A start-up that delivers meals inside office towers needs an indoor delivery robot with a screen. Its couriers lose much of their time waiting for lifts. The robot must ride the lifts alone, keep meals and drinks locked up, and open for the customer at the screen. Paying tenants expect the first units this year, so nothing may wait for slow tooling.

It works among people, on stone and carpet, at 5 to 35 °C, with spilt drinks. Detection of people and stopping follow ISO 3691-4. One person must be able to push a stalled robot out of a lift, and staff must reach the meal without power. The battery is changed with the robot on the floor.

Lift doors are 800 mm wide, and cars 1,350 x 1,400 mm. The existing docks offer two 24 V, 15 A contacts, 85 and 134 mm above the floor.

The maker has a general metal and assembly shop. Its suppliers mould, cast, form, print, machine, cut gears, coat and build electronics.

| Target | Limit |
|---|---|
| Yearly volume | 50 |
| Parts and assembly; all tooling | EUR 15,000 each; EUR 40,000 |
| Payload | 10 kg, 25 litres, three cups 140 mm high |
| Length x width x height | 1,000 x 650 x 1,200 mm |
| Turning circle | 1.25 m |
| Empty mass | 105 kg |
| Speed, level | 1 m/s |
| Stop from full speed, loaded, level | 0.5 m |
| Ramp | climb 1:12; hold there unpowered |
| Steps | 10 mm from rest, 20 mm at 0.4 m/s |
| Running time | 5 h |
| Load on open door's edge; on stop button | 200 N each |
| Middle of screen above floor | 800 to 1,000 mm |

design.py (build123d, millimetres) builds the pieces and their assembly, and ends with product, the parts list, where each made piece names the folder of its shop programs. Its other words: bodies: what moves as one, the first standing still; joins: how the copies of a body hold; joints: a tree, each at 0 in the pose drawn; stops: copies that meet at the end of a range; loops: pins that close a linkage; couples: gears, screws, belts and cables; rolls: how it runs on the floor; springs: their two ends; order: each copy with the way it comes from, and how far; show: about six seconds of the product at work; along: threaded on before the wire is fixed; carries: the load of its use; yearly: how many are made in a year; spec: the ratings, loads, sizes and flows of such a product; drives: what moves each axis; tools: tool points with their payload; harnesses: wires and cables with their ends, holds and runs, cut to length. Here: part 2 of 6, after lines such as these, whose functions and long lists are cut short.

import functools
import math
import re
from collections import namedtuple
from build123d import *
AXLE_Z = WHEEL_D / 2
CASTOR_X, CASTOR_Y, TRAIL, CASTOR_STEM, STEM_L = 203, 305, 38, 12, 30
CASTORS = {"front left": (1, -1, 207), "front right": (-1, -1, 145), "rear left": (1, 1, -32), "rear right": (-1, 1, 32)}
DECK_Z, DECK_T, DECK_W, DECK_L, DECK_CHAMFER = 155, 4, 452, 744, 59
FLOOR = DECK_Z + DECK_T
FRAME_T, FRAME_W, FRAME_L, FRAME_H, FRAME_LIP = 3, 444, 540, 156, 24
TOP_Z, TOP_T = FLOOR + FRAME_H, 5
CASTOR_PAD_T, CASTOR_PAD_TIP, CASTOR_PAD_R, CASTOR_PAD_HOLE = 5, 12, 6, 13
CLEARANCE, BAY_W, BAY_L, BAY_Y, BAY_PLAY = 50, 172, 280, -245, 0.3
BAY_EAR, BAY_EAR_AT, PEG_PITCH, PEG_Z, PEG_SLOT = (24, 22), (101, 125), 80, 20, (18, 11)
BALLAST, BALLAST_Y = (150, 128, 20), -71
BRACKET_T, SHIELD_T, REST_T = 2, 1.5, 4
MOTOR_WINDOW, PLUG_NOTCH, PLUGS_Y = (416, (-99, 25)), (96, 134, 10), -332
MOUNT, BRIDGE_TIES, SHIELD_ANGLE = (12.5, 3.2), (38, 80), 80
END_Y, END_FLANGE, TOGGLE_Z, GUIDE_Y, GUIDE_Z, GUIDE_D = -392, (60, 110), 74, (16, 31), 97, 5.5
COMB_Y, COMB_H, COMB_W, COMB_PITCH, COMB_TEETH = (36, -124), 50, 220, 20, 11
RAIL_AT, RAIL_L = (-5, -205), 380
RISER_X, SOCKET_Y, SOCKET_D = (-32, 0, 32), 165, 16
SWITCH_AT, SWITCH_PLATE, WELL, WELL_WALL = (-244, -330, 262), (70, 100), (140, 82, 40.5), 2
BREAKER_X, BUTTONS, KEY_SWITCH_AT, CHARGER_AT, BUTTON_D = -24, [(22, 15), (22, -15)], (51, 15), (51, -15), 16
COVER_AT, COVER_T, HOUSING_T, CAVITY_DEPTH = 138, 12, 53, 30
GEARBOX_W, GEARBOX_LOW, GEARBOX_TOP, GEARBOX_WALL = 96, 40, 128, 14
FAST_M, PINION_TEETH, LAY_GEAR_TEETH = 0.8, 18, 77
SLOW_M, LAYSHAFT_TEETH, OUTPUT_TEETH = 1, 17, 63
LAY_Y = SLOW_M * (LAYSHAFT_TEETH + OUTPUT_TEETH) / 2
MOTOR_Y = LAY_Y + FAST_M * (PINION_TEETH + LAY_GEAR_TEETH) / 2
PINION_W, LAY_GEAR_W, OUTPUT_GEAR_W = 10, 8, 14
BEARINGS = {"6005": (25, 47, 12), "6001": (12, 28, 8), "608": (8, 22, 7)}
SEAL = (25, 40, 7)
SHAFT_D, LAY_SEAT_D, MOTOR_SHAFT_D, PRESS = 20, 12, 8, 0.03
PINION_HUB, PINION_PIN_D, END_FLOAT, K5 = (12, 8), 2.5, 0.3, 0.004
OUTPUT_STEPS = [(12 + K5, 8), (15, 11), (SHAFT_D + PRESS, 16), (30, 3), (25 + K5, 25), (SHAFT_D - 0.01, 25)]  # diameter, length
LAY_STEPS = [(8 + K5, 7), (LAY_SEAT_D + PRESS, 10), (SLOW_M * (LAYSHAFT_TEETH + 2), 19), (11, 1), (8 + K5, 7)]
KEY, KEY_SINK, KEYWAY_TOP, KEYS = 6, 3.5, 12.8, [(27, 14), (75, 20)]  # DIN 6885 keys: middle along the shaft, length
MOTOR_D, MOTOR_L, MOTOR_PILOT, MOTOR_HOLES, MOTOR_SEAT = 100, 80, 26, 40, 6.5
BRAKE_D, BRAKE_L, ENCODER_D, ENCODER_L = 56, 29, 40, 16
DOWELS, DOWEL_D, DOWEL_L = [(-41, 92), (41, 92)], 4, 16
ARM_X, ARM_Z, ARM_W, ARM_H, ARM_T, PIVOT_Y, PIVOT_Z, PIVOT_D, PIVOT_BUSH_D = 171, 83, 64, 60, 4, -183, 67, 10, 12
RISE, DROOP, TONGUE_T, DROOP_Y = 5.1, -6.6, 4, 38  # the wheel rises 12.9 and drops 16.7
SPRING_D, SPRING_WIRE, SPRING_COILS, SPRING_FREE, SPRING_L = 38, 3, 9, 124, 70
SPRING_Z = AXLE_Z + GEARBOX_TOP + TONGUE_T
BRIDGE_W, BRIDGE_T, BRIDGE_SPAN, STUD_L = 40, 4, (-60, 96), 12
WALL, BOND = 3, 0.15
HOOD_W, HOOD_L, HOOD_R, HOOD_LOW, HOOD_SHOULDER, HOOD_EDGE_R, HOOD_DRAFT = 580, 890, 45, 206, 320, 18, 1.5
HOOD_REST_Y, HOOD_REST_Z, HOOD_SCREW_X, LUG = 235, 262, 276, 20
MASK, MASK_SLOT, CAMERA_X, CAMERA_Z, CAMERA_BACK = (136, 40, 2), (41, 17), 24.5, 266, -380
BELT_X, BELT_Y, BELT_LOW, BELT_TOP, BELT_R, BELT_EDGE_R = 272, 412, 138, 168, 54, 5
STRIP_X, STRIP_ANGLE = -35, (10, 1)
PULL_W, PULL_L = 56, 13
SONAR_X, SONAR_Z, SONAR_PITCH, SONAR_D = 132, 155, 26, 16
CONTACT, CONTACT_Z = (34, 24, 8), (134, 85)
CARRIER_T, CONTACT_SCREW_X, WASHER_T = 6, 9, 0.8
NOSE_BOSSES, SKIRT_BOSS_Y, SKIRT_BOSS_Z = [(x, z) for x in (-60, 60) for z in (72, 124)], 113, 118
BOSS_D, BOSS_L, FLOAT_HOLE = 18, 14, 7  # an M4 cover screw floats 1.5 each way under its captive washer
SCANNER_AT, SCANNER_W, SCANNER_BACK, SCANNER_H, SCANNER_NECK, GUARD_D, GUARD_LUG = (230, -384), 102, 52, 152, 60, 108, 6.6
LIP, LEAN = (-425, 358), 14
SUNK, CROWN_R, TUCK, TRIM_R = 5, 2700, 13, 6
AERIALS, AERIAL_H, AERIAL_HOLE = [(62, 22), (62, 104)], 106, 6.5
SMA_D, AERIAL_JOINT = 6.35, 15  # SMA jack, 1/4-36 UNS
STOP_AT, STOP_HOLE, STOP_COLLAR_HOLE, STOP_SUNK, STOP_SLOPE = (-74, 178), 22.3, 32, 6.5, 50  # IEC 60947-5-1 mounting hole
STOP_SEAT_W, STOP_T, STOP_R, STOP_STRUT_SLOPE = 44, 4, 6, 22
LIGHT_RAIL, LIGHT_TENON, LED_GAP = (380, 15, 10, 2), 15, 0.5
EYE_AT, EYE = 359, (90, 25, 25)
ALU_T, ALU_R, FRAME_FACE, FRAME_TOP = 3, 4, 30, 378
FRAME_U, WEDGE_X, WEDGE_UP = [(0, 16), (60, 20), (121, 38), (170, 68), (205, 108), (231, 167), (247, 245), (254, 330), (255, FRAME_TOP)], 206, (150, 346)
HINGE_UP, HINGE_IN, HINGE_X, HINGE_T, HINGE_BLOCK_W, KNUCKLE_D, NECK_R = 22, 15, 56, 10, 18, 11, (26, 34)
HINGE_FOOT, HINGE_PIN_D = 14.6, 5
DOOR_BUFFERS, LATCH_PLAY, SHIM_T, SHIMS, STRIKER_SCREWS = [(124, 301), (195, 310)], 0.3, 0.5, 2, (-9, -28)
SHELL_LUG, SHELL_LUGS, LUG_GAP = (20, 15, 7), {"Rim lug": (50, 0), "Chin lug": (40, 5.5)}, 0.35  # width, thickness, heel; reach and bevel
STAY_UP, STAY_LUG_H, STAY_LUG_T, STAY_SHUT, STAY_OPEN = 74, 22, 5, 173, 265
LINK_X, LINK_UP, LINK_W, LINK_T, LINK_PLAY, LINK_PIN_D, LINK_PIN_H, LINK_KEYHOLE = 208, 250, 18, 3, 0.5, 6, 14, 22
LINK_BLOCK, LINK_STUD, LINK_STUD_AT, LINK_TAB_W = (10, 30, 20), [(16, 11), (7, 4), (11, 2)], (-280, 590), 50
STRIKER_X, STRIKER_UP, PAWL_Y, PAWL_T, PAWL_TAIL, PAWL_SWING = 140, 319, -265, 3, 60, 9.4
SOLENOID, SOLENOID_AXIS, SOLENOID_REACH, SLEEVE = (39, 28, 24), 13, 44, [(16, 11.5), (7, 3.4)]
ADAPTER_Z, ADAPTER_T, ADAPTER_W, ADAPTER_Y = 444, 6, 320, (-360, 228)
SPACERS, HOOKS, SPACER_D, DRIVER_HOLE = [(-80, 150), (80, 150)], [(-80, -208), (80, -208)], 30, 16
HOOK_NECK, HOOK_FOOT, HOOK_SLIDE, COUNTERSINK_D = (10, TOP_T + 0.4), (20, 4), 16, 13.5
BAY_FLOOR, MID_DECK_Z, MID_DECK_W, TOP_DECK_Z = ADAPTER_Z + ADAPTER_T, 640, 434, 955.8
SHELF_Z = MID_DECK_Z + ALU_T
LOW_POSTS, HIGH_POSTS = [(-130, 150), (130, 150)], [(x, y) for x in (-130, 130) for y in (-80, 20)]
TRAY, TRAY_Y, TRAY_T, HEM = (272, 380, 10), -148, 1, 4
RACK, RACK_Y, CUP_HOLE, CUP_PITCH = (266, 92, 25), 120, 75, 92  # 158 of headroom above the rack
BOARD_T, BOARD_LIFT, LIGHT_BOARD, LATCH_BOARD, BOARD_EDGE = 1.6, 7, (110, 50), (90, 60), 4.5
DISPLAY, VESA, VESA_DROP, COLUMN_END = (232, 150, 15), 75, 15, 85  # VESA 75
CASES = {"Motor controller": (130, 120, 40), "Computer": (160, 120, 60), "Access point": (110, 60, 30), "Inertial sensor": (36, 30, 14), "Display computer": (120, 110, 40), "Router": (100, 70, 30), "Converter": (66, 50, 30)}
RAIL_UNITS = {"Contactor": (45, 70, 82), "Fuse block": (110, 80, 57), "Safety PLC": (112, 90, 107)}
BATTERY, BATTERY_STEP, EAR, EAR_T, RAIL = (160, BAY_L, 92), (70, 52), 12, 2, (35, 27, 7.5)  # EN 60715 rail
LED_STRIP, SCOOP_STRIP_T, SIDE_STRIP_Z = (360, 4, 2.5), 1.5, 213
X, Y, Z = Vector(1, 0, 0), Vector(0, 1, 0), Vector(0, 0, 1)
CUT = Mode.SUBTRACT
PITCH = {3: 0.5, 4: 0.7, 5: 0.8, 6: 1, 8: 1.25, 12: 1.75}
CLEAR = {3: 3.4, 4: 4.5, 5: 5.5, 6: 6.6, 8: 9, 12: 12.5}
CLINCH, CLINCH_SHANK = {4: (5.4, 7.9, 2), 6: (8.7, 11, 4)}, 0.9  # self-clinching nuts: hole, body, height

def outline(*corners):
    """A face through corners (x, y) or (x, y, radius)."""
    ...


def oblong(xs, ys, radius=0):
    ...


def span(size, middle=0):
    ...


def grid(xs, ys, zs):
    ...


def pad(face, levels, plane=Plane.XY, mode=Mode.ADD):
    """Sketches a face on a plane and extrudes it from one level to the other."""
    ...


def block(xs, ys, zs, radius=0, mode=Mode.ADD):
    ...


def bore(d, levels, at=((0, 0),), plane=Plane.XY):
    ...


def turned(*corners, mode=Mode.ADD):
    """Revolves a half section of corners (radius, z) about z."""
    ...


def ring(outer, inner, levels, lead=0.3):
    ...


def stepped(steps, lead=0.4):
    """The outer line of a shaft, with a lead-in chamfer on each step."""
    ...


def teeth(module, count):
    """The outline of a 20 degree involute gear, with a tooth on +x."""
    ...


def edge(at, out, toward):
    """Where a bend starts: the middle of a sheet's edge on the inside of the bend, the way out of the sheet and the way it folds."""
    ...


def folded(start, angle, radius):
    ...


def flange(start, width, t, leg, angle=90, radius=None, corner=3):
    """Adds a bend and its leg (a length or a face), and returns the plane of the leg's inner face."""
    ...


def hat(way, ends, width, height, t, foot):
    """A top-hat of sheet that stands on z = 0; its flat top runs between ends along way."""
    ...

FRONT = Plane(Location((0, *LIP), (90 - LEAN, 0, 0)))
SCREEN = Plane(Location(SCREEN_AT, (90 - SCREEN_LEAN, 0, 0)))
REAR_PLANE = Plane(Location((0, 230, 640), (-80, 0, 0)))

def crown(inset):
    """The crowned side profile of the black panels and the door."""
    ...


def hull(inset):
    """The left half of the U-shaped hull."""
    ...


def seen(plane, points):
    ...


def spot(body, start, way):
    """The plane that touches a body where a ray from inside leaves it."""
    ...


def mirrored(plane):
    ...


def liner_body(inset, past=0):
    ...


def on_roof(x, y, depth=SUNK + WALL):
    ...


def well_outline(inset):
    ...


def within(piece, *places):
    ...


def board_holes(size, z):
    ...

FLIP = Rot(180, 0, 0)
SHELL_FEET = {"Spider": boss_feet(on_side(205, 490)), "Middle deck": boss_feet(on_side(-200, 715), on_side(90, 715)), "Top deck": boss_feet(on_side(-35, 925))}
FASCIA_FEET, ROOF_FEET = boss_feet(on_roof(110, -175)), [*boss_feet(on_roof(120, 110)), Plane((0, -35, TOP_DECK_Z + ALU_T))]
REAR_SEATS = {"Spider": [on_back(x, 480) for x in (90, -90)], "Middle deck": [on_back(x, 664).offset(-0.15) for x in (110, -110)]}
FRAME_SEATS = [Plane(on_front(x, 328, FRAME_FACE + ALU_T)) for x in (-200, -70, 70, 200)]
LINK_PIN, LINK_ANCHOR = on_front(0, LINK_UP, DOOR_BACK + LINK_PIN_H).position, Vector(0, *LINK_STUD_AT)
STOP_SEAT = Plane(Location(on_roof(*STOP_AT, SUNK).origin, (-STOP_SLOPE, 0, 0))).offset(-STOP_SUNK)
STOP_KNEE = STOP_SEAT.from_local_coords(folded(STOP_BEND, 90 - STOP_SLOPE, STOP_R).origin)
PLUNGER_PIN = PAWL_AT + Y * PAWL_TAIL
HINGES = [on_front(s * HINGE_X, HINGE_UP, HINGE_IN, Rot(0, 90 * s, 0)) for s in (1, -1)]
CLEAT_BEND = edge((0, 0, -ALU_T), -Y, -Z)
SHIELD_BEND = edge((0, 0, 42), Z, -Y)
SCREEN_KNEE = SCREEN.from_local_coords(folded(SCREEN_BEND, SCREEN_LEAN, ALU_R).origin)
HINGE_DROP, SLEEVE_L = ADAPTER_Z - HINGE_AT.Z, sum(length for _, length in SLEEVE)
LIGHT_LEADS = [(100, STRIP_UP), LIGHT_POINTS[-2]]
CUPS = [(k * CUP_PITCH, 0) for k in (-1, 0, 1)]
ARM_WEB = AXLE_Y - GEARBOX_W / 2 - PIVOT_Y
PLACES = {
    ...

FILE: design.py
    **dict.fromkeys(["Aerial jack", "Aerial base", "Aerial nut"], [on_roof(x, y, SUNK).location for x, y in AERIALS]),
    **dict.fromkeys(["Stop bracket", "Stop button body", "Stop button head", "Stop button nut", "Stop button contacts"], [STOP_SEAT.location]),
}
PLACES |= {
    **dict.fromkeys(["Castor wheel", "Castor tyre"], within("Castor fork", Pos(TRAIL, 0, AXLE_Z) * Rot(90, 0, 0))),
    "Lock nut M12": within("Castor stem", Pos(0, 0, DECK_T + CASTOR_PAD_T)),
    "Lock nut M8": within("Pivot bolt", FLIP),
    "Pivot bush": within("Drive arm", *[Pos(s * (ARM_W / 2 - ARM_T), 0, 0) * Rot(0, -90 * s, 0) for s in (1, -1)]),
    "Spring pin": within("Motor pinion", Pos(-PINION_HUB[0] / 2, 0, -PINION_HUB[1] / 2) * Rot(0, 90, 0)),
    "Lock washer": within("Wheel washer", Pos(0, 0, 2)),
    "Pawl washer": within("Pawl sleeve", Pos(0, 0, SLEEVE_L)),
    "Dowel": within("Gearbox housing", *[Pos(x, y, -DOWEL_L / 2) for x, y in DOWELS]),
    **{name: within("Output shaft", Pos(SHAFT_D / 2 - KEY_SINK, 0, at) * Rot(0, 90, 0)) for name, (at, _) in zip(["Gear key", "Hub key"], KEYS)},
    **dict.fromkeys(["Breaker", "Breaker knob"], within("Breaker bracket", Pos(BREAKER_X, 0, -FRAME_T))),
    "Push button": within("Switch well", *[Pos(x, y, WELL_WALL) for x, y in BUTTONS]),  # on/off, reset
    "Brake switch": within("Switch well", Pos(*KEY_SWITCH_AT, WELL_WALL)),
    "Charger socket": within("Switch well", Pos(*CHARGER_AT, WELL_WALL)),
    "Deck socket nut": PLACES["Deck socket"] + within("Switch well", Pos(*CHARGER_AT, WELL_WALL)),
    "Switch nut": within("Switch well", *[Pos(x, y, WELL_WALL) for x, y in [*BUTTONS, KEY_SWITCH_AT]]),
    "Contactor": within("Rail", Pos(-148, 0), Pos(-102, 0)),
    "Fuse block": within("Rail", Pos(-15, 0)),
    "Safety PLC": within("Rail", Pos(110, 0)),
    "Board spacer": within("Light board", *map(Pos, board_holes(LIGHT_BOARD, -BOARD_LIFT))) + within("Latch board", *map(Pos, board_holes(LATCH_BOARD, -BOARD_LIFT))),
    "Cup shelf": within("Spill tray", Pos(0, RACK_Y, TRAY_T)),
    "Cup trim": within("Spill tray", *[Pos(x, y + RACK_Y, RACK[2]) for x, y in CUPS]),
    "Tray foot": within("Spill tray", *map(Pos, grid(span(TRAY[0] - 40), span(TRAY[1] - 40), [0]))),
    "Aerial": [Pos(place.position) for place in within("Aerial base", Pos(0, 0, AERIAL_JOINT))],
}
BOSSES = {  # the cover that each boss is bonded to, in a jig that copies the seats of the frame
    **{cover: [plate * Pos(x, -FRAME_T, z) * Rot(90, 0, 0) for x, z in NOSE_BOSSES] for cover, plate in zip(["Nose-1", "Tail-1"], PLACES["End plate"])},
    **{f"Side cover-{k + 1}": within("Cover bracket", Pos(0, 0, SKIRT_BOSS_Z - DECK_Z) * Rot(0, 90, 0))[2 * k : 2 * k + 2] for k in (0, 1)},
    "Left shell-1": [foot.location for feet in SHELL_FEET.values() for foot in feet[::2]],
    "Fascia-1": [foot.location for foot in FASCIA_FEET],
    "Roof-1": [foot.location for foot in ROOF_FEET],
}
MOUNTS = {  # self-adhesive tie mounts and what they stick to; the cable runs along x
    "inertial": ("Deck-1", Pos(0, 33, FLOOR) * Rot(0, 0, 90)),
    "battery": ("Fuse block-1", PLACES["Fuse block"][0] * Pos(44, -10, RAIL_UNITS["Fuse block"][2]) * Rot(0, 0, 90)),
    "plc": ("Safety PLC-1", PLACES["Safety PLC"][0] * Plane((-RAIL_UNITS["Safety PLC"][0] / 2, 0, 42), x_dir=Y, z_dir=-X).location),
    "lights": ("Deck-1", Pos(-18, 235, FLOOR) * Rot(0, 0, 90)),
    "shelf rear": ("Middle deck-1", Pos(170, 90, SHELF_Z) * Rot(0, 0, 90)),
    "shelf middle": ("Middle deck-1", Pos(190, -50, SHELF_Z) * Rot(0, 0, 90)),
    "scanner": ("Controller shield-1", PLACES["Controller shield"][0] * Pos(-40, 0) * folded(SHIELD_BEND, SHIELD_ANGLE, SHIELD_T).location * Pos(0, 50, -SHIELD_T) * Rot(180, 0, 90)),
    **{f"riser {k}": ("Liner-1", Pos(0, 0, BAY_FLOOR) * Plane(seat.origin, seat.z_dir.cross(X), seat.z_dir).location) for k, seat in enumerate([spot(liner_body(0), (x, 0, 95), Y) for x in RISER_X], 1)},
    "stop": ("Converter-1", PLACES["Converter"][0] * Pos(15, 0, CASES["Converter"][2]) * Rot(0, 0, 90)),
    "charge": ("Nose-1", Plane((-38, WALL - BELT_Y, 112), x_dir=Z, z_dir=Y).location),
    **{f"angle {k}": (f"Strip angle-{k}", place) for k, place in enumerate(within("Strip angle", Pos(-163, 0, STRIP_ANGLE[0] / 2) * Rot(90, 0, 0)), 1)},
    **{f"{side} {k}": (f"End plate-{k}", place) for side, x in (("near", 92), ("far", -92)) for k, place in enumerate(within("End plate", Pos(x, 0, FLOOR) * Rot(-90, 0, 0)), 1)},
    "panel": ("Bulkhead-1", Pos(-120, -FRAME_L / 2, 295) * Rot(90, 0, 0)),
    "battery lead": ("Deck-1", Pos(-115, PLUGS_Y, FLOOR)),
    "switched lead": ("Deck-1", Pos(-125, -298, FLOOR)),
    "switches front": ("Deck-1", Pos(-176, -300, FLOOR) * Rot(0, 0, 90)),
    "switches side": ("Girder-2", Plane((FRAME_T - FRAME_W / 2, -205, 192), x_dir=Y, z_dir=X).location),
    "switches rear": ("Deck-1", Pos(-135, -152, FLOOR)),
    "front scan": ("Safety PLC-1", PLACES["Safety PLC"][0] * Pos(0, 28, RAIL_UNITS["Safety PLC"][2]) * Rot(0, 0, 90)),
    **{f"rear scan {k}": ("Bulkhead-2", Pos(x, FRAME_L / 2, 295) * Rot(-90, 0, 0)) for k, x in enumerate((-80, 40), 1)},
    **{f"{row} {side}": (on, Pos(s * x, y, z) * turn) for side, s in (("left", 1), ("right", -1)) for row, on, x, y, z, turn in (
        ("tail", "Deck-1", 70, 335, FLOOR, Rot()),
        ("rear", "Deck-1", 115, 254, FLOOR, Rot()),
        ("corner", "Bulkhead-2", 207, FRAME_L / 2, SIDE_STRIP_Z, Rot(-90, 0, 0)),
        ("shelf", "Middle deck-1", 90, -172, SHELF_Z, Rot()),
    )},
    "screen": ("Screen bracket-1", Plane((0, SCREEN_KNEE.Y, 730), x_dir=Z, z_dir=Y).location),
}
PLACES |= {"Boss": sum(BOSSES.values(), []), "Hollow boss": [foot.location for feet in SHELL_FEET.values() for foot in feet[1::2]], "Tie mount": [place for _, place in MOUNTS.values()]}


# ---------------------------------------------------------------- screwed joints
# Screws into metal that have no lock nut are bought with a locking patch on the thread; it is left out

ScrewHole = namedtuple("ScrewHole", "at along d depth tapped blind")
Screwed = namedtuple("Screwed", "copy held into way length")
HOLES, SCREWED, NUTS = {}, [], []


def note_hole(piece, place, at, way, *hole):
    plane = Plane(place)
    at, along = plane.to_local_coords(at), plane.to_local_coords(plane.origin - way)
    if all((at - other.at).length > 0.1 for other in HOLES.setdefault(piece, [])):
        HOLES[piece].append(ScrewHole(at, along, *hole))


def fix(screw, held, into, heads, way, grip, thread, blind=False, only=None, nut=""):
    """Screws through each copy of a piece into the nearest copy of another: their heads and the way these face, in the first piece's coordinates; the grip; the depth of the thread, or of the plain hole before a nut."""
    d = int(re.search(r"M(\d+)", screw)[1])
    for number, place in enumerate(PLACES[held], 1):
        for head in heads if only in (None, number) else []:
            seat = Plane(place * Plane(head, z_dir=way).location)
            mouth = seat.origin - seat.z_dir * grip
            target = min(range(len(PLACES[into])), key=lambda k: (PLACES[into][k].position - mouth).length)
            if held != into:
                note_hole(held, place, seat.origin, seat.z_dir, FLOAT_HOLE if screw.startswith("Cover screw") else CLEAR[d], grip, False, False)
            note_hole(into, PLACES[into][target], mouth, seat.z_dir, CLINCH[d][0] if nut == "Clinch" else CLEAR[d] if nut else d, thread, not nut, blind)
            if nut:
                kind = f"{nut} nut M{d}"
                PLACES.setdefault(kind, []).append(seat.offset(-grip - thread).location * FLIP)
                NUTS.append((f"{kind}-{len(PLACES[kind])}", f"{into}-{target + 1}"))
            PLACES.setdefault(screw, []).append(seat.location)
            SCREWED.append(Screwed(f"{screw}-{len(PLACES[screw])}", f"{held}-{number}", f"{into}-{target + 1}", seat.z_dir, grip + thread))


def ears(unit):
    width, depth, _ = CASES[unit]
    return grid(span(width + EAR), span(depth - 30) if depth > 80 else [0], [EAR_T])


BREAKER_SCREWS = grid([BREAKER_X], span(44), [WELL_WALL])
TOP_SCREWS = grid(span(FRAME_W - 42), (-200, 0, 200), [TOP_T]) + grid(span(280), span(FRAME_L - 42), [TOP_T])
COVER_SCREWS, MOTOR_SCREWS = grid(span(GEARBOX_W - GEARBOX_WALL), (2, 40, 118), [0]), grid(span(MOTOR_HOLES), span(MOTOR_HOLES, MOTOR_Y), [MOTOR_SEAT])
fix("Cap screw M6x12", "Top plate", "Girder", TOP_SCREWS[:6], Z, TOP_T, FRAME_T, nut="Clinch")
fix("Cap screw M6x12", "Top plate", "Bulkhead", TOP_SCREWS[6:], Z, TOP_T, FRAME_T, nut="Clinch")
fix("Button screw M6x16", "Deck", "Pivot block", grid([s * ARM_X + x for s in (1, -1) for x in span(28)], [PIVOT_Y], [DECK_T]), Z, DECK_T, 14, True)
fix("Set screw M5x8", "Pivot block", "Pivot block", [(0, 0.02 - PIVOT_D / 2 - 8, PIVOT_Z - DECK_Z)], -Y, 0.48, 8.5)
fix("Cap screw M4x20", "Gearbox cover", "Gearbox housing", COVER_SCREWS, -Z, COVER_T, 10, True)
fix("Cap screw M5x12", "Gearbox cover", "Motor stator", MOTOR_SCREWS, Z, MOTOR_SEAT, 8)
fix("Cap screw M5x12", "Drive arm", "Gearbox housing", grid(span(20), [ARM_WEB - ARM_T], span(24, ARM_Z - PIVOT_Z)), -Y, ARM_T, 9.5, True)
fix("Cap screw M5x12", "Stop tongue", "Gearbox housing", grid([0], span(56), [TONGUE_T]), Z, TONGUE_T, 9.5, True)
fix("Bump cone M6", "Stop tongue", "Gearbox housing", [(0, 0, TONGUE_T)], Z, TONGUE_T, 9.5, True)
fix("Bump cone M6", "Spring bridge", "Spring bridge", [(0, 0, SPRING_Z + SPRING_L - FLOOR)], -Z, 0, BRIDGE_T, nut="Lock")
fix("Droop buffer M6", "Deck", "Deck", grid(span(2 * ARM_X), [DROOP_Y], [DECK_T]), Z, 0, DECK_T, nut="Lock")
fix("Hexagon screw M6x70", "Spring bridge", "Deck", grid([0], (BRIDGE_SPAN[0] - 23, BRIDGE_SPAN[1] + 23), [BRIDGE_T]), Z, BRIDGE_T, DECK_T, nut="Clinch")  # they fill their nuts while the spring is still slack, and draw it down
fix("Button screw M8x20", "Wheel washer", "Output shaft", [(0, 0, 2 + WASHER_T)], Z, 2.5 + WASHER_T, 20, True)
fix("Cap screw M6x12", "Battery", "Battery", grid(span(PEG_PITCH), [BAY_L / 2], [PEG_Z]), Y, 0, 14)  # their heads enter the bay's end stop
fix("Button screw M5x8", "Battery plate", "Battery", grid(span(90), [-FRAME_T], [95]), -Y, FRAME_T, 7)
fix("Button screw M6x16", "Battery plate", "Bay", grid(span(2 * BAY_EAR_AT[0]), [-FRAME_T], [BAY_EAR_AT[1]]), -Y, FRAME_T, FRAME_T, nut="Clinch")
fix("Button screw M6x16", "Bay", "Ballast", grid(span(100), [BALLAST_Y], [0]), -Z, FRAME_T, BALLAST[2], only=2)
fix("Button screw M4x6", "Rail", "Deck", grid(span(RAIL_L - 20), [0], [1]), Z, 1, DECK_T)
fix("Button screw M4x10", "Breaker bracket", "Bulkhead", grid([SWITCH_AT[1] + FRAME_L / 2 + FRAME_T], span(76), [-34]), X, FRAME_T, FRAME_T, nut="Clinch")
fix("Button screw M4x14", "Switch well", "Breaker", BREAKER_SCREWS, Z, WELL_WALL + FRAME_T, 10)
fix("Button screw M4x6", "Cable comb", "Deck", grid(span(COMB_W + 34), [0], [BRACKET_T]), Z, BRACKET_T, DECK_T)
fix("Button screw M4x6", "Controller shield", "Deck", grid(span(100), [14], [SHIELD_T]), Z, SHIELD_T, DECK_T)
fix("Button screw M4x6", "Board shield", "Deck", grid(span(210), [0], [SHIELD_T]), Z, SHIELD_T, DECK_T)
fix("Button screw M3x6", "Speaker", "Deck", grid(span(42), span(42), [2]), Z, 2, DECK_T)
fix("Button screw M3x12", "Light board", "Deck", board_holes(LIGHT_BOARD, BOARD_T), Z, BOARD_T + BOARD_LIFT, DECK_T)
for unit in ("Inertial sensor", "Motor controller", "Computer"):
    fix("Button screw M4x6", unit, "Deck", ears(unit), Z, EAR_T, DECK_T)
fix("Button screw M3x5", "Access point", "Girder", ears("Access point"), Z, EAR_T, FRAME_T)
fix("Button screw M4x8", "Scanner bracket", "Deck", grid([-80], (-25, 8), [DECK_T + FRAME_T]), Z, FRAME_T, DECK_T)
for s in (1, -1):
    fix("Button screw M5x8", "Scanner bracket", "Scanner", grid((-34, -4), [s * (SCANNER_W / 2 + FRAME_T)], [77]), Y * s, FRAME_T, 7)
    fix("Cap screw M3x4", "Bay", "Bay", grid([s * BAY_W / 2], [END_Y - BAY_Y + y for y in GUIDE_Y], [GUIDE_Z - CLEARANCE]), X * s, 0, FRAME_T)  # their heads guide the end plate
fix("Button screw M3x10", "Scanner guard", "Deck", grid([-68], (-32, -10), [-GUARD_LUG]), -Z, GUARD_LUG, DECK_T)
fix("Button screw M4x10", "Fender", "Deck", grid((4, 22), [-2], [DECK_Z - BELT_LOW - 6]), -Z, 6, DECK_T)
fix("Button screw M3x4", "Toggle latch", "Bay", grid((86, 95), [0], [1]), Z, 1, FRAME_T)
fix("Button screw M3x4", "Toggle catch", "End plate", grid((15, 22), [0], [BAY_PLAY + FRAME_T + 1]), Z, 1, FRAME_T)
fix("Cover screw M4x16", "End plate", "Boss", [(x, 0, z) for x, z in NOSE_BOSSES], Y, FRAME_T, BOSS_L)
fix("Button screw M3x6", "End plate", "Ultrasonic unit", grid([s * SONAR_X + x for s in (1, -1) for x in span(SONAR_PITCH + 8)], [0], [SONAR_Z]), Y, FRAME_T, 5)
fix("Button screw M3x6", "Contact block", "Charging contact", grid([CONTACT_SCREW_X], span(CONTACT_Z[0] - CONTACT_Z[1]), [-CARRIER_T]), -Z, 2, 5, True)
fix("Cap screw M3x5", "Charging contact", "Charging contact", [(-CONTACT_SCREW_X, 0, -WASHER_T)], -Z, WASHER_T, 5, True)  # presses the ring lug on the copper
fix("Cover screw M4x16", "Cover bracket", "Boss", [(-FRAME_T, 0, SKIRT_BOSS_Z - DECK_Z)], -X, FRAME_T, BOSS_L)
fix("Button screw M4x8", "Cover bracket", "Deck", grid([-46], span(14), [-FRAME_T]), -Z, FRAME_T, DECK_T)
fix("Button screw M3x8", "Hood rest", "Girder", grid([REST_T], span(22), (-16, -31)), X, REST_T, FRAME_T)
fix("Cover screw M4x16", "Hood rest", "Hood lug", [(HOOD_SCREW_X - FRAME_W / 2, 0, -REST_T)], -Z, REST_T, LUG)
fix("Button screw M5x8", "Camera bracket", "Top plate", grid(span(50), [150], [BRACKET_T]), Z, BRACKET_T, TOP_T)
fix("Button screw M3x6", "Camera bracket", "Nose camera", grid(span(2 * CAMERA_X), [BRACKET_T], span(30, CAMERA_Z - TOP_Z - TOP_T)), Y, BRACKET_T, 5)
fix("Button screw M8x20", "Top plate", "Spacer", [(x, y, 0) for x, y in SPACERS], -Z, TOP_T, 18, True)

fix("Button screw M8x20", "Adapter plate", "Spacer", [(x, y, ADAPTER_T) for x, y in SPACERS], Z, ADAPTER_T, 18, True)
fix("Countersunk screw M6x20", "Adapter plate", "Hook spacer", [(x, y, ADAPTER_T) for x, y in HOOKS], Z, ADAPTER_T, 16, True)
fix("Button screw M6x16", "Adapter plate", "Low post", [(x, y, 0) for x, y in LOW_POSTS], -Z, ADAPTER_T, 16)
fix("Button screw M6x16", "Middle deck", "Low post", [(x, y, ALU_T) for x, y in LOW_POSTS], Z, ALU_T, 16)
fix("Button screw M6x16", "Middle deck", "High post", [(x, y, 0) for x, y in HIGH_POSTS], -Z, ALU_T, 16)
fix("Button screw M6x16", "Top deck", "High post", [(x, y, ALU_T) for x, y in HIGH_POSTS], Z, ALU_T, 16)
fix("Button screw M4x8", "Spider", "Adapter plate", grid(span(250), [214], [ALU_T]), Z, ALU_T, ADAPTER_T)
fix("Button screw M4x8", "Cleat", "Adapter plate", grid(span(16), [19], [-ALU_T]), -Z, ALU_T, ADAPTER_T)
fix("Button screw M3x6", "Cleat", "Door frame", [folded(CLEAT_BEND, 90 - LEAN, ALU_R).from_local_coords((x, 19, 0)) for x in span(16)], -FRONT.z_dir, ALU_T, ALU_T)
fix("Cap screw M5x20", "Hinge block", "Adapter plate", grid((82, 104), [HINGE_DROP - HINGE_FOOT], [0]), -Y, HINGE_FOOT, ADAPTER_T)
fix("Cover screw M4x16", "Door frame", "Wedge boss", grid(span(2 * WEDGE_X), WEDGE_UP, [-FRAME_FACE - ALU_T]), -Z, ALU_T, BOSS_L + 1)
fix("Button screw M3x6", "Door frame", "Upper camera", grid(span(45), [EYE_AT], [-FRAME_FACE - ALU_T]), -Z, ALU_T, 4)
fix("Button screw M4x14", "Hinge arm", "Door plate", grid([20], (40, 55), [0]), X, 8, ALU_T, nut="Clinch")
fix("Button screw M4x10", "Stay lug", "Door plate", grid((-21, -34), span(19), [STAY_LUG_T]), Z, STAY_LUG_T, ALU_T, only=1, nut="Clinch")
fix("Button screw M4x10", "Stay lug", "Adapter plate", grid((-21, -34), span(19), [STAY_LUG_T]), Z, STAY_LUG_T, ADAPTER_T, only=2)
fix("Shoulder screw 6x8 M5", "Stay lug", "Stay lug", [(-4, 0, STAY_LUG_H)], X, 0, STAY_LUG_T)
PLACES["Thin nut M5"] = within("Shoulder screw 6x8 M5", Pos(0, 0, -STAY_LUG_T) * FLIP)
fix("Button screw M4x25", "Link block", "Door plate", grid([0], span(LINK_BLOCK[1] - 10), [LINK_BLOCK[2]]), Z, LINK_BLOCK[2], ALU_T, nut="Clinch")
fix("Shoulder screw 6x4 M5", "Link block", "Link block", [(LINK_BLOCK[0] / 2, 0, LINK_PIN_H)], X, 0, LINK_BLOCK[0])
for s in (1, -1):
    fix("Button screw M4x10", "Middle deck", "Link stud", [LINK_ANCHOR + Vector(s * (MID_DECK_W / 2 + ALU_R + ALU_T), 0, -MID_DECK_Z)], X * s, ALU_T, 8.5, True)
fix("Button screw M3x6", "Striker", "Door plate", grid(STRIKER_SCREWS, [0], [BRACKET_T]), Z, BRACKET_T + SHIMS * SHIM_T, ALU_T)
fix("Button screw M3x5", "Light rail", "Door frame", grid((-180, -120, -55, 55, 120, 180), [LIGHT_RAIL[3]], [5.5]), Y, LIGHT_RAIL[3], ALU_T)
for lug in SHELL_LUGS:  # the shut door hides these screws
    fix("Button screw M4x14", "Door frame", lug, [(*at, -FRAME_FACE) for at in seen(FRONT, [place.position for place in PLACES[lug]])], Z, ALU_T, SHELL_LUG[1])
fix("Button screw M4x25", "Middle deck", "Pawl sleeve", [(STRIKER_X, PAWL_Y, 0)], -Z, ALU_T, SLEEVE_L + WASHER_T, nut="Lock")
PLACES["Shoulder screw 5x30 M4"] = [hinge * Pos(0, 0, -HINGE_BLOCK_W) for hinge in HINGES]
PLACES["Lock nut M4"] += within("Shoulder screw 5x30 M4", FLIP)
fix("Button screw M3x5", "Middle deck", "Solenoid", grid(span(20, STRIKER_X - SOLENOID_REACH), [PLUNGER_PIN.Y], [0]), -Z, ALU_T, 2.1)  # longer screws would touch the coil
fix("Button screw M3x10", "Reed switch", "Middle deck", grid(span(16), [2], [7]), Z, 7, ALU_T)
fix("Button screw M3x12", "Latch board", "Middle deck", board_holes(LATCH_BOARD, BOARD_T), Z, BOARD_T + BOARD_LIFT, ALU_T)
for unit in ("Display computer", "Router", "Converter"):
    fix("Button screw M3x5", unit, "Middle deck", ears(unit), Z, EAR_T, ALU_T)
fix("Button screw M3x6", "Top deck", "Screen bracket", grid((-35, 0, 35), [-82], [ALU_T]), Z, ALU_T, ALU_T)
fix("Button screw M3x8", "Top deck", "Stop bracket", grid(span(26, STOP_AT[0]), (20, 34), [ALU_T]), Z, ALU_T, STOP_T)
fix("Button screw M3x8", "Stop bracket", "Middle deck", [STOP_SEAT.to_local_coords(Vector(x, STOP_KNEE.Y + 22, SHELF_Z + STOP_T)) for x in span(26, STOP_AT[0])], STOP_SEAT.to_local_coords(STOP_SEAT.origin + Z), STOP_T, ALU_T)
fix("Button screw M3x6", "Screen bracket", "Middle deck", [SCREEN.to_local_coords(Vector(x, SCREEN_KNEE.Y + 20, SHELF_Z + ALU_T)) for x in (-35, 0, 35)], SCREEN.to_local_coords(SCREEN.origin + Z), ALU_T, ALU_T)
fix("Cap screw M4x80", "Screen bracket", "Display", grid(span(VESA), span(VESA, -VESA_DROP), [-COLUMN_END - ALU_T]), -Z, COLUMN_END + ALU_T - DISPLAY[2], 9)
for seat in FRAME_SEATS:
    fix("Button screw M3x6", "Middle deck", "Door frame", [seat.offset(-ALU_T).origin - Z * MID_DECK_Z], -seat.z_dir, ALU_T, ALU_T)
for deck, feet in SHELL_FEET.items():  # the right shell closes the cabinet, and is screwed from outside
    for left, foot in zip(feet[::2], feet[1::2]):
        head = mirrored(spot(hull(0), left.origin, left.z_dir)).offset(0.1).origin
        fix("Cover screw M4x25", "Right shell", deck, [head], foot.z_dir, (head - foot.origin).length, ALU_T, nut="Clinch")
for deck, feet in [*((deck, feet[::2]) for deck, feet in SHELL_FEET.items()), ("Top deck", FASCIA_FEET + ROOF_FEET)]:
    for foot in feet:
        fix("Cover screw M4x16", deck, "Boss", [foot.offset(-ALU_T).origin - PLACES[deck][0].position], -foot.z_dir, ALU_T, BOSS_L)
for deck, seats in REAR_SEATS.items():
    for seat in seats:
        head = spot(crown(SUNK), seat.origin, seat.z_dir).origin
        fix("Button screw M4x8", "Rear panel", deck, [REAR_PLANE.to_local_coords(head)], REAR_PLANE.to_local_coords(REAR_PLANE.origin + seat.z_dir), (head - seat.origin).length, ALU_T, nut="Clinch")


def tap_drill(hole):
    """The drill's diameter, and its full depth in a blind hole."""
    return round(hole.d - PITCH[hole.d] + 0.01, 1), hole.depth + 2 * PITCH[hole.d]


def screw_holes(piece):
    """Drills and taps a piece for all of its screwed joints."""
    tools = []
    for hole in HOLES[piece]:
        plane = Plane(hole.at, z_dir=hole.along)
        tools.append(Solid.make_cylinder(hole.d / 2, hole.depth + (0.3 if hole.blind else 0.6), plane.offset(-0.3)))
        if hole.blind:
            d, depth = tap_drill(hole)
            tools += [Solid.make_cylinder(d / 2, depth, plane), Solid.make_cone(d / 2, 0, 0.3 * d, plane.offset(depth))]
    add(tools, mode=CUT)


# ---------------------------------------------------------------- sockets and leads of the bought units

MOUTHS = {"SB50": (36, 16.5, 15), "M12": (15.4, 15.4, 9), "M8": (11.4, 11.4, 7), "RJ45": (14, 13.5, 13), "USB-A": (16.4, 8.4, 12), "USB-C": (12.4, 7, 6.5), "SMA": (8.4, 8.4, 4), "Micro-Fit": (10.4, 7.4, 6), "JST": (10.2, 5, 4.5)}
BRAKE_AT, ENCODER_AT = -MOTOR_L - BRAKE_L, -MOTOR_L - BRAKE_L - ENCODER_L
PORTS = {  # kind, middle of the mouth, way out, row of pins
    "Battery": {"power": ("SB50", (-14, PLUGS_Y - BAY_Y, BATTERY_STEP[1]), Z, X), "data": ("Micro-Fit 2x3", (34, PLUGS_Y - BAY_Y, BATTERY_STEP[1]), Z, X)},
    "Breaker": {"in": ("ring M6", (14, 0, -38), -Y, -Z), "out": ("ring M6", (-14, 0, -38), -Y, -Z)},
    "Push button": {"plug": ("JST PH 2", (0, 0, -24), -Z, X)},
    "Brake switch": {"plug": ("JST PH 4", (0, 0, -30), -Z, X)},
    "Charger socket": {"leads": ("lead", (0, 0, -14), -Z, X), "mouth": ("M12 power", (0, 0, 14), Z, X)},
    "Fuse block": {"in": ("ferrule", (-38, -40, 44), -Y, X), "charger": ("ferrule", (-4, -40, 44), -Y, X), "charge": ("ferrule", (26, -40, 44), -Y, X), "drive": ("ferrule", (-45, 0, 57), Z, X), "return": ("ferrule", (-45, 28, 57), Z, X), "loads": ("pluggable 3.81 12", (-14, 12, 57), Z, X), "plc": ("pluggable 3.81 4", (40, 40, 30), Y, X)},
    "Contactor": {"front": ("ferrule", (0, -24, 82), Z, X), "rear": ("ferrule", (0, 24, 82), Z, X), "coil": ("pluggable 3.81 4", (0, -35, 68), -Y, X)},
    "Safety PLC": {
        "front scanner": ("pluggable 3.81 8", (-34, -45, 94), -Y, X),
        "coils": ("pluggable 3.81 8", (-56, -20, 94), -X, Y),
        "brakes": ("pluggable 3.81 10", (-56, 22, 94), -X, Y),
        "supply": ("pluggable 3.81 4", (-44, 45, 30), Y, X),
        "right speed": ("pluggable 3.81 4", (-44, 45, 57), Y, X),
        "left speed": ("pluggable 3.81 4", (-24, 45, 57), Y, X),
        "run": ("pluggable 3.81 3", (-34, 45, 78), Y, X),
        "rear scanner": ("pluggable 3.81 8", (-34, 45, 94), Y, X),
        "stop": ("pluggable 3.81 4", (0, 45, 94), Y, X),
        "net": ("RJ45", (25, 45, 94), Y, X),
    },
    "Scanner": {"system": ("M12 8", (-SCANNER_BACK, 0, 115), -X, Y), "net": ("M12 4", (-SCANNER_BACK, 0, 138), -X, Y)},
    "Motor stator": {"leads": ("lead", (0, MOTOR_D / 2 + 3, 14 - MOTOR_L), Y, Z)},
    "Brake body": {"leads": ("lead", (0, BRAKE_D / 2, BRAKE_AT + 10), Y, Z)},
    "Encoder": {"leads": ("lead", (0, ENCODER_D / 2, ENCODER_AT + 8), Y, Z)},
    "Motor controller": {
        "supply": ("ferrule", (-32, -60, 26), -Y, X),
        "right motor": ("ferrule", (-4, -60, 26), -Y, X),
        "right sense": ("Micro-Fit 2x3", (16, -60, 26), -Y, X),
        "left sense": ("Micro-Fit 2x3", (32, -60, 26), -Y, X),
        "left motor": ("ferrule", (53, -60, 26), -Y, X),
        "data": ("USB-C", (50, -60, 9), -Y, X),
        "logic": ("pluggable 3.81 2", (65, 0, 22), X, Y),
        "run": ("pluggable 3.81 3", (-65, 0, 22), -X, Y),
    },
    "Computer": {
        "right camera": ("USB-A", (-68, -60, 42), -Y, X),
        "left camera": ("USB-A", (-48, -60, 42), -Y, X),
        "battery": ("M8 4", (-27, -60, 42), -Y, X),
        "inertial": ("USB-A", (-68, -60, 12), -Y, X),
        "net": ("RJ45", (14, -60, 42), -Y, X),
        "drives": ("USB-A", (-40, -60, 12), -Y, X),
        "supply": ("pluggable 3.81 2", (-80, 0, 42), -X, Y),
        "front scanner": ("RJ45", (-6, -60, 42), -Y, X),
        "rear scanner": ("RJ45", (36, 60, 44), Y, X),
        "lights": ("USB-A", (-68, 60, 46), Y, X),
    },
    "Access point": {"plc": ("RJ45", (25, 0, 30), Z, X), "computer": ("RJ45", (0, 0, 30), Z, X), "cabinet": ("RJ45", (-25, 0, 30), Z, X), "supply": ("pluggable 3.81 2", (-42, 18, 30), Z, X)},
    "Inertial sensor": {"data": ("USB-C", (0, 15, 7), Y, X)},
    "Nose camera": {"data": ("USB-C", (0, 0, 0), -Z, X)},
    "Upper camera": {"data": ("USB-C", (0, 0, 0), -Z, X)},
    "Ultrasonic unit": {"plug": ("JST PH 4", (0, 0, -4), -Z, X)},
    "LED strip": {"start": ("lead", (-LED_STRIP[0] / 2, 0, 1.3), -X, Y), "end": ("lead", (LED_STRIP[0] / 2, 0, 1.3), X, Y), "back": ("lead", (LIGHT_LEADS[0][0], 0, 0), -Z, X)},
    "Scoop strip": {"back": ("lead", (*LIGHT_LEADS[1], 0), -Z, X)},
    "Speaker": {"tags": ("solder", (-16, 0, 16), -X, Y)},
    "Deck socket": {"below": ("M12 4", (0, 0, -24), -Z, X), "mouth": ("M12 4", (0, 0, 14), Z, X)},
    "Converter": {"in": ("pluggable 3.81 2", (10, 25, 14), Y, X), "out": ("pluggable 3.81 4", (0, -25, 14), -Y, X)},
    "Display computer": {
        "display": ("USB-C", (0, -55, 18), -Y, X),
        "camera": ("USB-A", (-42, -55, 18), -Y, X),
        "latch": ("USB-A", (60, -25, 22), X, Y),
        "supply": ("pluggable 3.81 2", (-40, 55, 16), Y, X),
        "net": ("RJ45", (45, 55, 15), Y, X),
    },

    "Router": {"net": ("RJ45", (20, -35, 14), -Y, X), "supply": ("pluggable 3.81 2", (-35, -35, 14), -Y, X), "base": ("RJ45", (-13, 35, 14), Y, X), "main": ("SMA", (17, -20, 30), Z, X), "second": ("SMA", (17, 15, 30), Z, X)},
    "Display": {"data": ("USB-C", (0, -VESA_DROP, -DISPLAY[2]), -Z, X)},
    "Solenoid": {"leads": ("lead", (0, SOLENOID[1] / 2, 0), Y, X)},
    "Reed switch": {"leads": ("lead", (0, 7, 4), Y, X)},
    "Aerial jack": {"leads": ("lead", (0, 0, -11), -Z, X)},
    "Stop button contacts": {"terminals": ("ferrule", (0, 0, -47), -Z, X)},
}


def sockets(piece):
    for kind, at, out, row in PORTS[piece].values():
        family, plane = kind.split()[0], Plane(at, x_dir=row, z_dir=out)
        if family == "pluggable" or family in MOUTHS:
            wide, high, deep = MOUTHS.get(family) or (3.81 * int(kind.split()[-1]) + 1.4, 11.4, 6)
            pad(oblong(span(wide), span(high), wide / 2 if wide == high else 0), (-deep, 0), plane, CUT)
            pad(oblong(span(wide / 2), span(2)), (-deep, -0.5), plane)  # contact carrier


# ---------------------------------------------------------------- base frame


def make_deck():
    x, y = DECK_W / 2, DECK_L / 2
    corner = SCANNER_AT[0] - SCANNER_AT[1] - DECK_CHAMFER * math.sqrt(2)
    half = [(-x, -y, 8), (corner - y, -y, 8), (x, x - corner, 8)]
    with BuildPart() as deck:
        pad(outline(*half, *[(-a, -b, r) for a, b, r in half]), (0, DECK_T))
        block(span(MOTOR_WINDOW[0]), MOTOR_WINDOW[1], (0, DECK_T), 4, CUT)
        block(span(PLUG_NOTCH[0]), span(PLUG_NOTCH[1], -y), (0, DECK_T), PLUG_NOTCH[2], CUT)
        bore(CLEAR[CASTOR_STEM], (0, DECK_T), [(sx * CASTOR_X, sy * CASTOR_Y) for sx, sy, _ in CASTORS.values()])
        bore(42, (0, DECK_T), seen(Plane.XY, [PLACES["Speaker"][0].position]))
        screw_holes("Deck")
    return deck.part


def make_girder():
    """Its horns stiffen the deck at the castors."""
    web = FRAME_H - 2 * FRAME_T
    end = [(CASTOR_Y + 1, 0, 0), (CASTOR_Y + 1, 16, 4), (FRAME_L / 2, 32, 4), (FRAME_L / 2, web, 0)]
    with BuildPart() as girder:
        pad(outline(*end, *[(-y, z, r) for y, z, r in end[::-1]]), (-FRAME_T, 0), Plane.YZ)
        flange(edge((-FRAME_T, 0, web), Z, -X), FRAME_L - 70, FRAME_T, FRAME_LIP)
        for ends in ((-205, -75), (-55, 75)):
            pad(oblong(ends, (68, 128), 12), (-FRAME_T, 0), Plane.YZ, CUT)
        screw_holes("Girder")
    return girder.part


def make_bulkhead():
    web = FRAME_H - 2 * FRAME_T
    with BuildPart() as bulkhead:
        block(span(FRAME_W - 2 * FRAME_T), (0, FRAME_T), (0, web))
        flange(edge((0, FRAME_T, web), Z, Y), FRAME_W - 70, FRAME_T, FRAME_LIP)
        pad(oblong(span(FRAME_W - 54), (16, 122), 10), (-FRAME_T, 0), Plane.XZ, CUT)
        screw_holes("Bulkhead")
    return bulkhead.part


def make_castor_pad():
    """Fillet-welded to deck, horn and bulkhead, it takes the castor's moment at a sill. Its point clears the scanner's foot."""
    half, back, point = FRAME_W / 2 - FRAME_T - CASTOR_X, CASTOR_Y - FRAME_L / 2, CASTOR_PAD_TIP * math.sqrt(2)
    with BuildPart() as plate:
        pad(outline((0, -point, CASTOR_PAD_TIP), (half, half - point), (half, back, CASTOR_PAD_R), (-half, back, CASTOR_PAD_R), (-half, half - point)), (0, CASTOR_PAD_T))
        bore(CASTOR_PAD_HOLE, (0, CASTOR_PAD_T))
    return plate.part


def make_bay():
    """The battery slides into the front bay up to the slotted end stop, and its plate is screwed to the two ears. The rear bay holds the ballast."""
    t, end, (ear_w, ear_l), ear_z = FRAME_T, BAY_L / 2, BAY_EAR, BAY_EAR_AT[1] - CLEARANCE
    half, wall, root, (low, high) = BAY_W / 2 - 2 * t, DECK_Z - CLEARANCE - 2 * t, end - 2 * t, span(ear_w, ear_z - 2 * t)
    reliefs = [(end, low - t), (root - 2, low - t, 1), (root - 2, low, 1), (root, low), (root, high), (root - 2, high, 1), (root - 2, high + t, 1), (end, high + t)]
    with BuildPart() as bay:
        block((-half, half), span(BAY_L), (0, t))
        for s in (1, -1):
            flange(edge((s * half, 0, t), X * s, Z), BAY_L, t, outline(*[(s * x, *rest) for x, *rest in [(-end, 0), (end, 0), *reliefs, (end, wall), (-end, wall)]]))
            flange(edge((s * BAY_W / 2, -root, ear_z), -Y, X * s), ear_w, t, ear_l)
        flange(edge((0, end, t), Y, Z), PEG_PITCH + 40, t, PEG_Z + 10)
        for x in span(PEG_PITCH):
            pad(oblong(span(PEG_SLOT[0], x), span(PEG_SLOT[1], PEG_Z + t), PEG_SLOT[1] / 2), (-end - 2 * t, -end - t), Plane.XZ, CUT)
        screw_holes("Bay")
    return bay.part


def make_ballast():
    """Holds the rear castors down when someone leans on the open door."""
    with BuildPart() as ballast:
        block(span(BALLAST[0]), span(BALLAST[1]), (0, BALLAST[2]))
        screw_holes("Ballast")
    return ballast.part


def make_battery_plate():
    """Stays on the pack's front face. It dips in the middle to leave the plugs free."""
    (low, high), tip, step = span(BAY_EAR[0], BAY_EAR_AT[1]), BAY_W / 2 + FRAME_T + BAY_EAR[1], CLEARANCE + FRAME_T + BATTERY_STEP[1]
    side = [(BATTERY[0] / 2, step - 20, 4), (BATTERY[0] / 2, low, 3), (tip, low, 3), (tip, high, 3), (76, high, 6), (56, step, 6)]
    with BuildPart() as plate:
        pad(outline(*side, *[(-x, z, r) for x, z, r in side[::-1]]), (0, FRAME_T), Plane.XZ)
        screw_holes("Battery plate")
    return plate.part


def make_top_plate():
    """It is closed above the switchgear. The cabinet's front spacers hook into its keyholes."""
    neck = HOOK_NECK[0] + 0.5
    with BuildPart() as plate:
        block(span(FRAME_W), span(FRAME_L), (0, TOP_T), 10)
        for ys in ((-120, -50), (-25, 85)):
            for xs in ((-175, -12), (12, 175)):
                block(xs, ys, (0, TOP_T), 20, CUT)
        for x, y in HOOKS:
            block(span(neck, x), (y - HOOK_SLIDE - neck / 2, y + neck / 2), (0, TOP_T), neck / 2, CUT)
            bore(HOOK_FOOT[0] + 1, (0, TOP_T), [(x, y - HOOK_SLIDE)])
        bore(SOCKET_D + 0.3, (0, TOP_T), seen(Plane.XY, [place.position for place in PLACES["Deck socket"]]))
        screw_holes("Top plate")
    return plate.part


def make_end_plate():
    """Carries the ultrasonic units and the nose or tail. It slides on the bay, and two toggle latches draw it against the ends of its slots."""
    half, (low, high), slot = BAY_W / 2 + BAY_PLAY - FRAME_T, END_FLANGE, GUIDE_D + 0.4
    side = [(44, 144, 4), (44, 166, 3), (160, 166, 3), (160, 142, 3), (half, 142, 10), (half, low - 4, 2), (PULL_W / 2, low - 4, 3), (PULL_W / 2, CLEARANCE - 1, 0)]
    with BuildPart() as plate:
        pad(outline(*side, *[(-x, z, r) for x, z, r in side[::-1]]), (0, FRAME_T), Plane.XZ)
        flange(edge((0, -FRAME_T, CLEARANCE - 1), -Z, -Y), PULL_W, FRAME_T, PULL_L, corner=6)
        for s in (1, -1):
            flange(edge((s * half, 0, (low + high) / 2), X * s, Y), high - low, FRAME_T, 34)
            pad(oblong(span(16, s * SONAR_X), span(10, SONAR_Z), 1.5), (0, FRAME_T), Plane.XZ, CUT)
        pad(oblong((GUIDE_Y[0] - GUIDE_D / 2, 2 * GUIDE_Y[1]), span(slot, GUIDE_Z), slot / 2), span(2 * BAY_W), Plane.YZ, CUT)
        screw_holes("End plate")
    return plate.part


def make_scanner_bracket():
    back, half, foot = -SCANNER_BACK - FRAME_T - 1, SCANNER_W / 2 - FRAME_T, DECK_T + 2 * FRAME_T
    with BuildPart() as bracket:
        pad(outline((-40, foot), (20, foot), (20, 35), (half, 55), (half, 102), (-half, 102), (-half, 55), (-40, 35)), (back - FRAME_T, back), Plane.YZ)
        flange(edge((back - FRAME_T, -10, foot), -Z, -X), 60, FRAME_T, 28)
        for s in (1, -1):
            start = edge((back, s * half, 82), Y * s, X)
            up = start.x_dir.Z
            flange(start, 40, FRAME_T, outline((-20 * up, 0), (20 * up, 0), (20 * up, 14), (5 * up, 60, 8), (-20 * up, 60, 8)))
        screw_holes("Scanner bracket")
    return bracket.part


def switch_holes(levels):
    bore(23, levels, [(BREAKER_X, 0)])
    bore(BUTTON_D + 0.3, levels, [*BUTTONS, KEY_SWITCH_AT, CHARGER_AT])
    bore(CLEAR[4], levels, seen(Plane.XY, BREAKER_SCREWS))


def make_breaker_bracket():
    (front, height), t = SWITCH_PLATE, FRAME_T
    back = SWITCH_AT[1] + FRAME_L / 2 + 2 * t
    with BuildPart() as bracket:
        pad(outline((back, -height / 2), (front, -height / 2, 20), (front, height / 2, 20), (back, height / 2)), (-t, 0))
        flange(edge((back, 0, -t), -X, -Z), height, t, 38)
        switch_holes((-t, 0))
        screw_holes("Breaker bracket")
    return bracket.part


def make_switch_well():
    """Lines the opening in the hood's right side, and keeps the switches out of the way of door frames."""
    with BuildPart() as well:
        pad(well_outline(0), (0, 2 * WELL[2]))
        split(bisect_by=Plane(Location((0, 0, WELL[2]), (-HOOD_DRAFT, 0, 0))), keep=Keep.BOTTOM)
        pad(well_outline(WELL_WALL), (WELL_WALL, 2 * WELL[2]), mode=CUT)
        switch_holes((0, WELL_WALL))
    return well.part


def make_camera_bracket():
    t, drop = BRACKET_T, TOP_Z + TOP_T - CAMERA_Z
    with BuildPart() as bracket:
        pad(outline((-48, 2 * t), (48, 2 * t), (36, 160, 6), (-36, 160, 6)), (0, t))
        flange(edge((0, 2 * t, 0), -Y, -Z), 96, t, drop + 21)
        bore(18, (-t, 0), [(x, -drop) for x in span(2 * CAMERA_X)], Plane.XZ)
        screw_holes("Camera bracket")
    return bracket.part


def make_cable_comb():
    top = (COMB_H - BRACKET_T, COMB_H)
    with BuildPart() as comb:
        hat(X, span(COMB_W), 20, COMB_H, BRACKET_T, 19)
        with BuildSketch(Plane.XY.offset(top[0])):
            with GridLocations(COMB_PITCH, 0, COMB_TEETH, 1):
                add(outline((-3, -9), (-3, -24, 1), (-5.5, -24, 1), (-5.5, -28, 1), (5.5, -28, 1), (5.5, -24, 1), (3, -24, 1), (3, -9)))
        extrude(amount=BRACKET_T)
        screw_holes("Cable comb")
    return comb.part


def make_controller_shield():
    t = SHIELD_T
    with BuildPart() as shield:
        block(span(140), (0, t), (2 * t, SHIELD_BEND.origin.Z))
        flange(edge((0, t, 2 * t), -Z, Y), 140, t, 18)
        flange(SHIELD_BEND, 140, t, 125, SHIELD_ANGLE)
        screw_holes("Controller shield")
    return shield.part


def make_board_shield():
    with BuildPart() as shield:
        hat(X, span(180), 54, 64, SHIELD_T, 18)
        screw_holes("Board shield")
    return shield.part


def make_cover_bracket():
    """The cut corners of its foot clear the raised gearbox."""
    t = FRAME_T
    with BuildPart() as bracket:
        pad(outline((-54, -12, 3), (-44, -20, 3), (-2 * t, -20), (-2 * t, 20), (-44, 20, 3), (-54, 12, 3)), (-t, 0))
        flange(edge((-2 * t, 0, -t), X, -Z), 40, t, DECK_Z - SKIRT_BOSS_Z + 5)
        screw_holes("Cover bracket")
    return bracket.part


def make_hood_rest():
    t = REST_T
    with BuildPart() as rest:
        pad(outline((-20, -38, 3), (20, -38, 3), (20, -2 * t), (-20, -2 * t)), (0, t), Plane.YZ)
        flange(edge((t, 0, -2 * t), Z, X), 40, t, HOOD_SCREW_X - FRAME_W / 2 - 1)
        screw_holes("Hood rest")
    return rest.part


# ---------------------------------------------------------------- drive units

GEARBOX = [(-GEARBOX_W / 2, -GEARBOX_LOW, 44), (GEARBOX_W / 2, -GEARBOX_LOW, 44), (GEARBOX_W / 2, GEARBOX_TOP, 6), (-GEARBOX_W / 2, GEARBOX_TOP, 6)]
CAVITY_R = GEARBOX_W / 2 - GEARBOX_WALL
CAVITY = [(-CAVITY_R, -CAVITY_R, CAVITY_R), (CAVITY_R, -CAVITY_R, CAVITY_R), (CAVITY_R, GEARBOX_TOP - GEARBOX_WALL, 12), (-CAVITY_R, GEARBOX_TOP - GEARBOX_WALL, 12)]
# The rings are tight on the shafts (k5) and slide in their seats (H7); the cover's seats are deeper by the end float.
# Each gearbox takes 60 g of NLGI 00 grease and is closed with flange sealant; both are left out
SEATS = {size: (d, width) for size, (_, d, width) in BEARINGS.items()}
LOOSE_SEATS = {size: (d, width + END_FLOAT) for size, (d, width) in SEATS.items()}
HOUSING_SEATS = [(0, *SEATS["6005"]), (0, SEAL[1], HOUSING_T - CAVITY_DEPTH), (LAY_Y, *SEATS["608"]), (LAY_Y, 18, 8)]  # y, diameter, depth
COVER_SEATS = [(0, *LOOSE_SEATS["6001"]), (0, 23, 9), (LAY_Y, *LOOSE_SEATS["608"]), (LAY_Y, 18, 8), (MOTOR_Y, MOTOR_PILOT, COVER_T)]
DOWEL_DEPTH, COUNTERBORE_D = 8.5, 10


def make_gearbox_housing():
    with BuildPart() as housing:
        pad(outline(*GEARBOX), (0, HOUSING_T))
        pad(outline(*CAVITY), (0, CAVITY_DEPTH), mode=CUT)
        for y, d, depth in HOUSING_SEATS:
            bore(d, (CAVITY_DEPTH, CAVITY_DEPTH + depth), [(0, y)])
        bore(DOWEL_D, (0, DOWEL_DEPTH), DOWELS)
        bore(DOWEL_D - 0.2, (0, DOWEL_DEPTH + 1), DOWELS)
        screw_holes("Gearbox housing")
    return housing.part


def make_gearbox_cover():
    with BuildPart() as cover:
        pad(outline(*GEARBOX), (0, COVER_T))
        for y, d, depth in COVER_SEATS:
            bore(d, (COVER_T - depth, COVER_T), [(0, y)])
        bore(DOWEL_D, (0, COVER_T), DOWELS)
        bore(COUNTERBORE_D, (MOTOR_SEAT, COVER_T), seen(Plane.XY, MOTOR_SCREWS))
        screw_holes("Gearbox cover")
    return cover.part


def make_output_shaft():
    line = stepped(OUTPUT_STEPS)
    with BuildPart() as shaft:
        turned((0, 0), *line, (0, line[-1][1]))
        for at, length in KEYS:
            pad(oblong(span(KEY), span(length, at), KEY / 2), (SHAFT_D / 2 - KEY_SINK, SHAFT_D), Plane.YZ, CUT)
        screw_holes("Output shaft")
    return shaft.part


def make_layshaft():
    line, start = stepped(LAY_STEPS), LAY_STEPS[0][1] + LAY_STEPS[1][1]
    with BuildPart() as shaft:
        turned((0, 0), *line, (0, line[-1][1]))
        pad(teeth(SLOW_M, LAYSHAFT_TEETH), (0, 3 * start), mode=Mode.INTERSECT)
    return shaft.part


def make_gear(module, count, width, hole):
    with BuildPart() as gear:
        ring(module * (count + 2), hole, (0, width))
        pad(teeth(module, count), (0, width), mode=Mode.INTERSECT)
    return gear.part


def make_motor_pinion():
    (hub, length), hole, tip = PINION_HUB, MOTOR_SHAFT_D / 2, FAST_M * (PINION_TEETH + 2) / 2
    with BuildPart() as pinion:
        turned((hole + 0.3, -length), *[(r, z - length) for r, z in stepped([(hub, length), (2 * tip, PINION_W)], 0.3)], (hole + 0.3, PINION_W), (hole, PINION_W - 0.3), (hole, 0.3 - length))
        pad(teeth(FAST_M, PINION_TEETH), (-length, PINION_W), mode=Mode.INTERSECT)
        bore(PINION_PIN_D, span(hub + 1), [(0, -length / 2)], Plane.YZ)
    return pinion.part


def make_lay_gear():
    return make_gear(FAST_M, LAY_GEAR_TEETH, LAY_GEAR_W, LAY_SEAT_D)
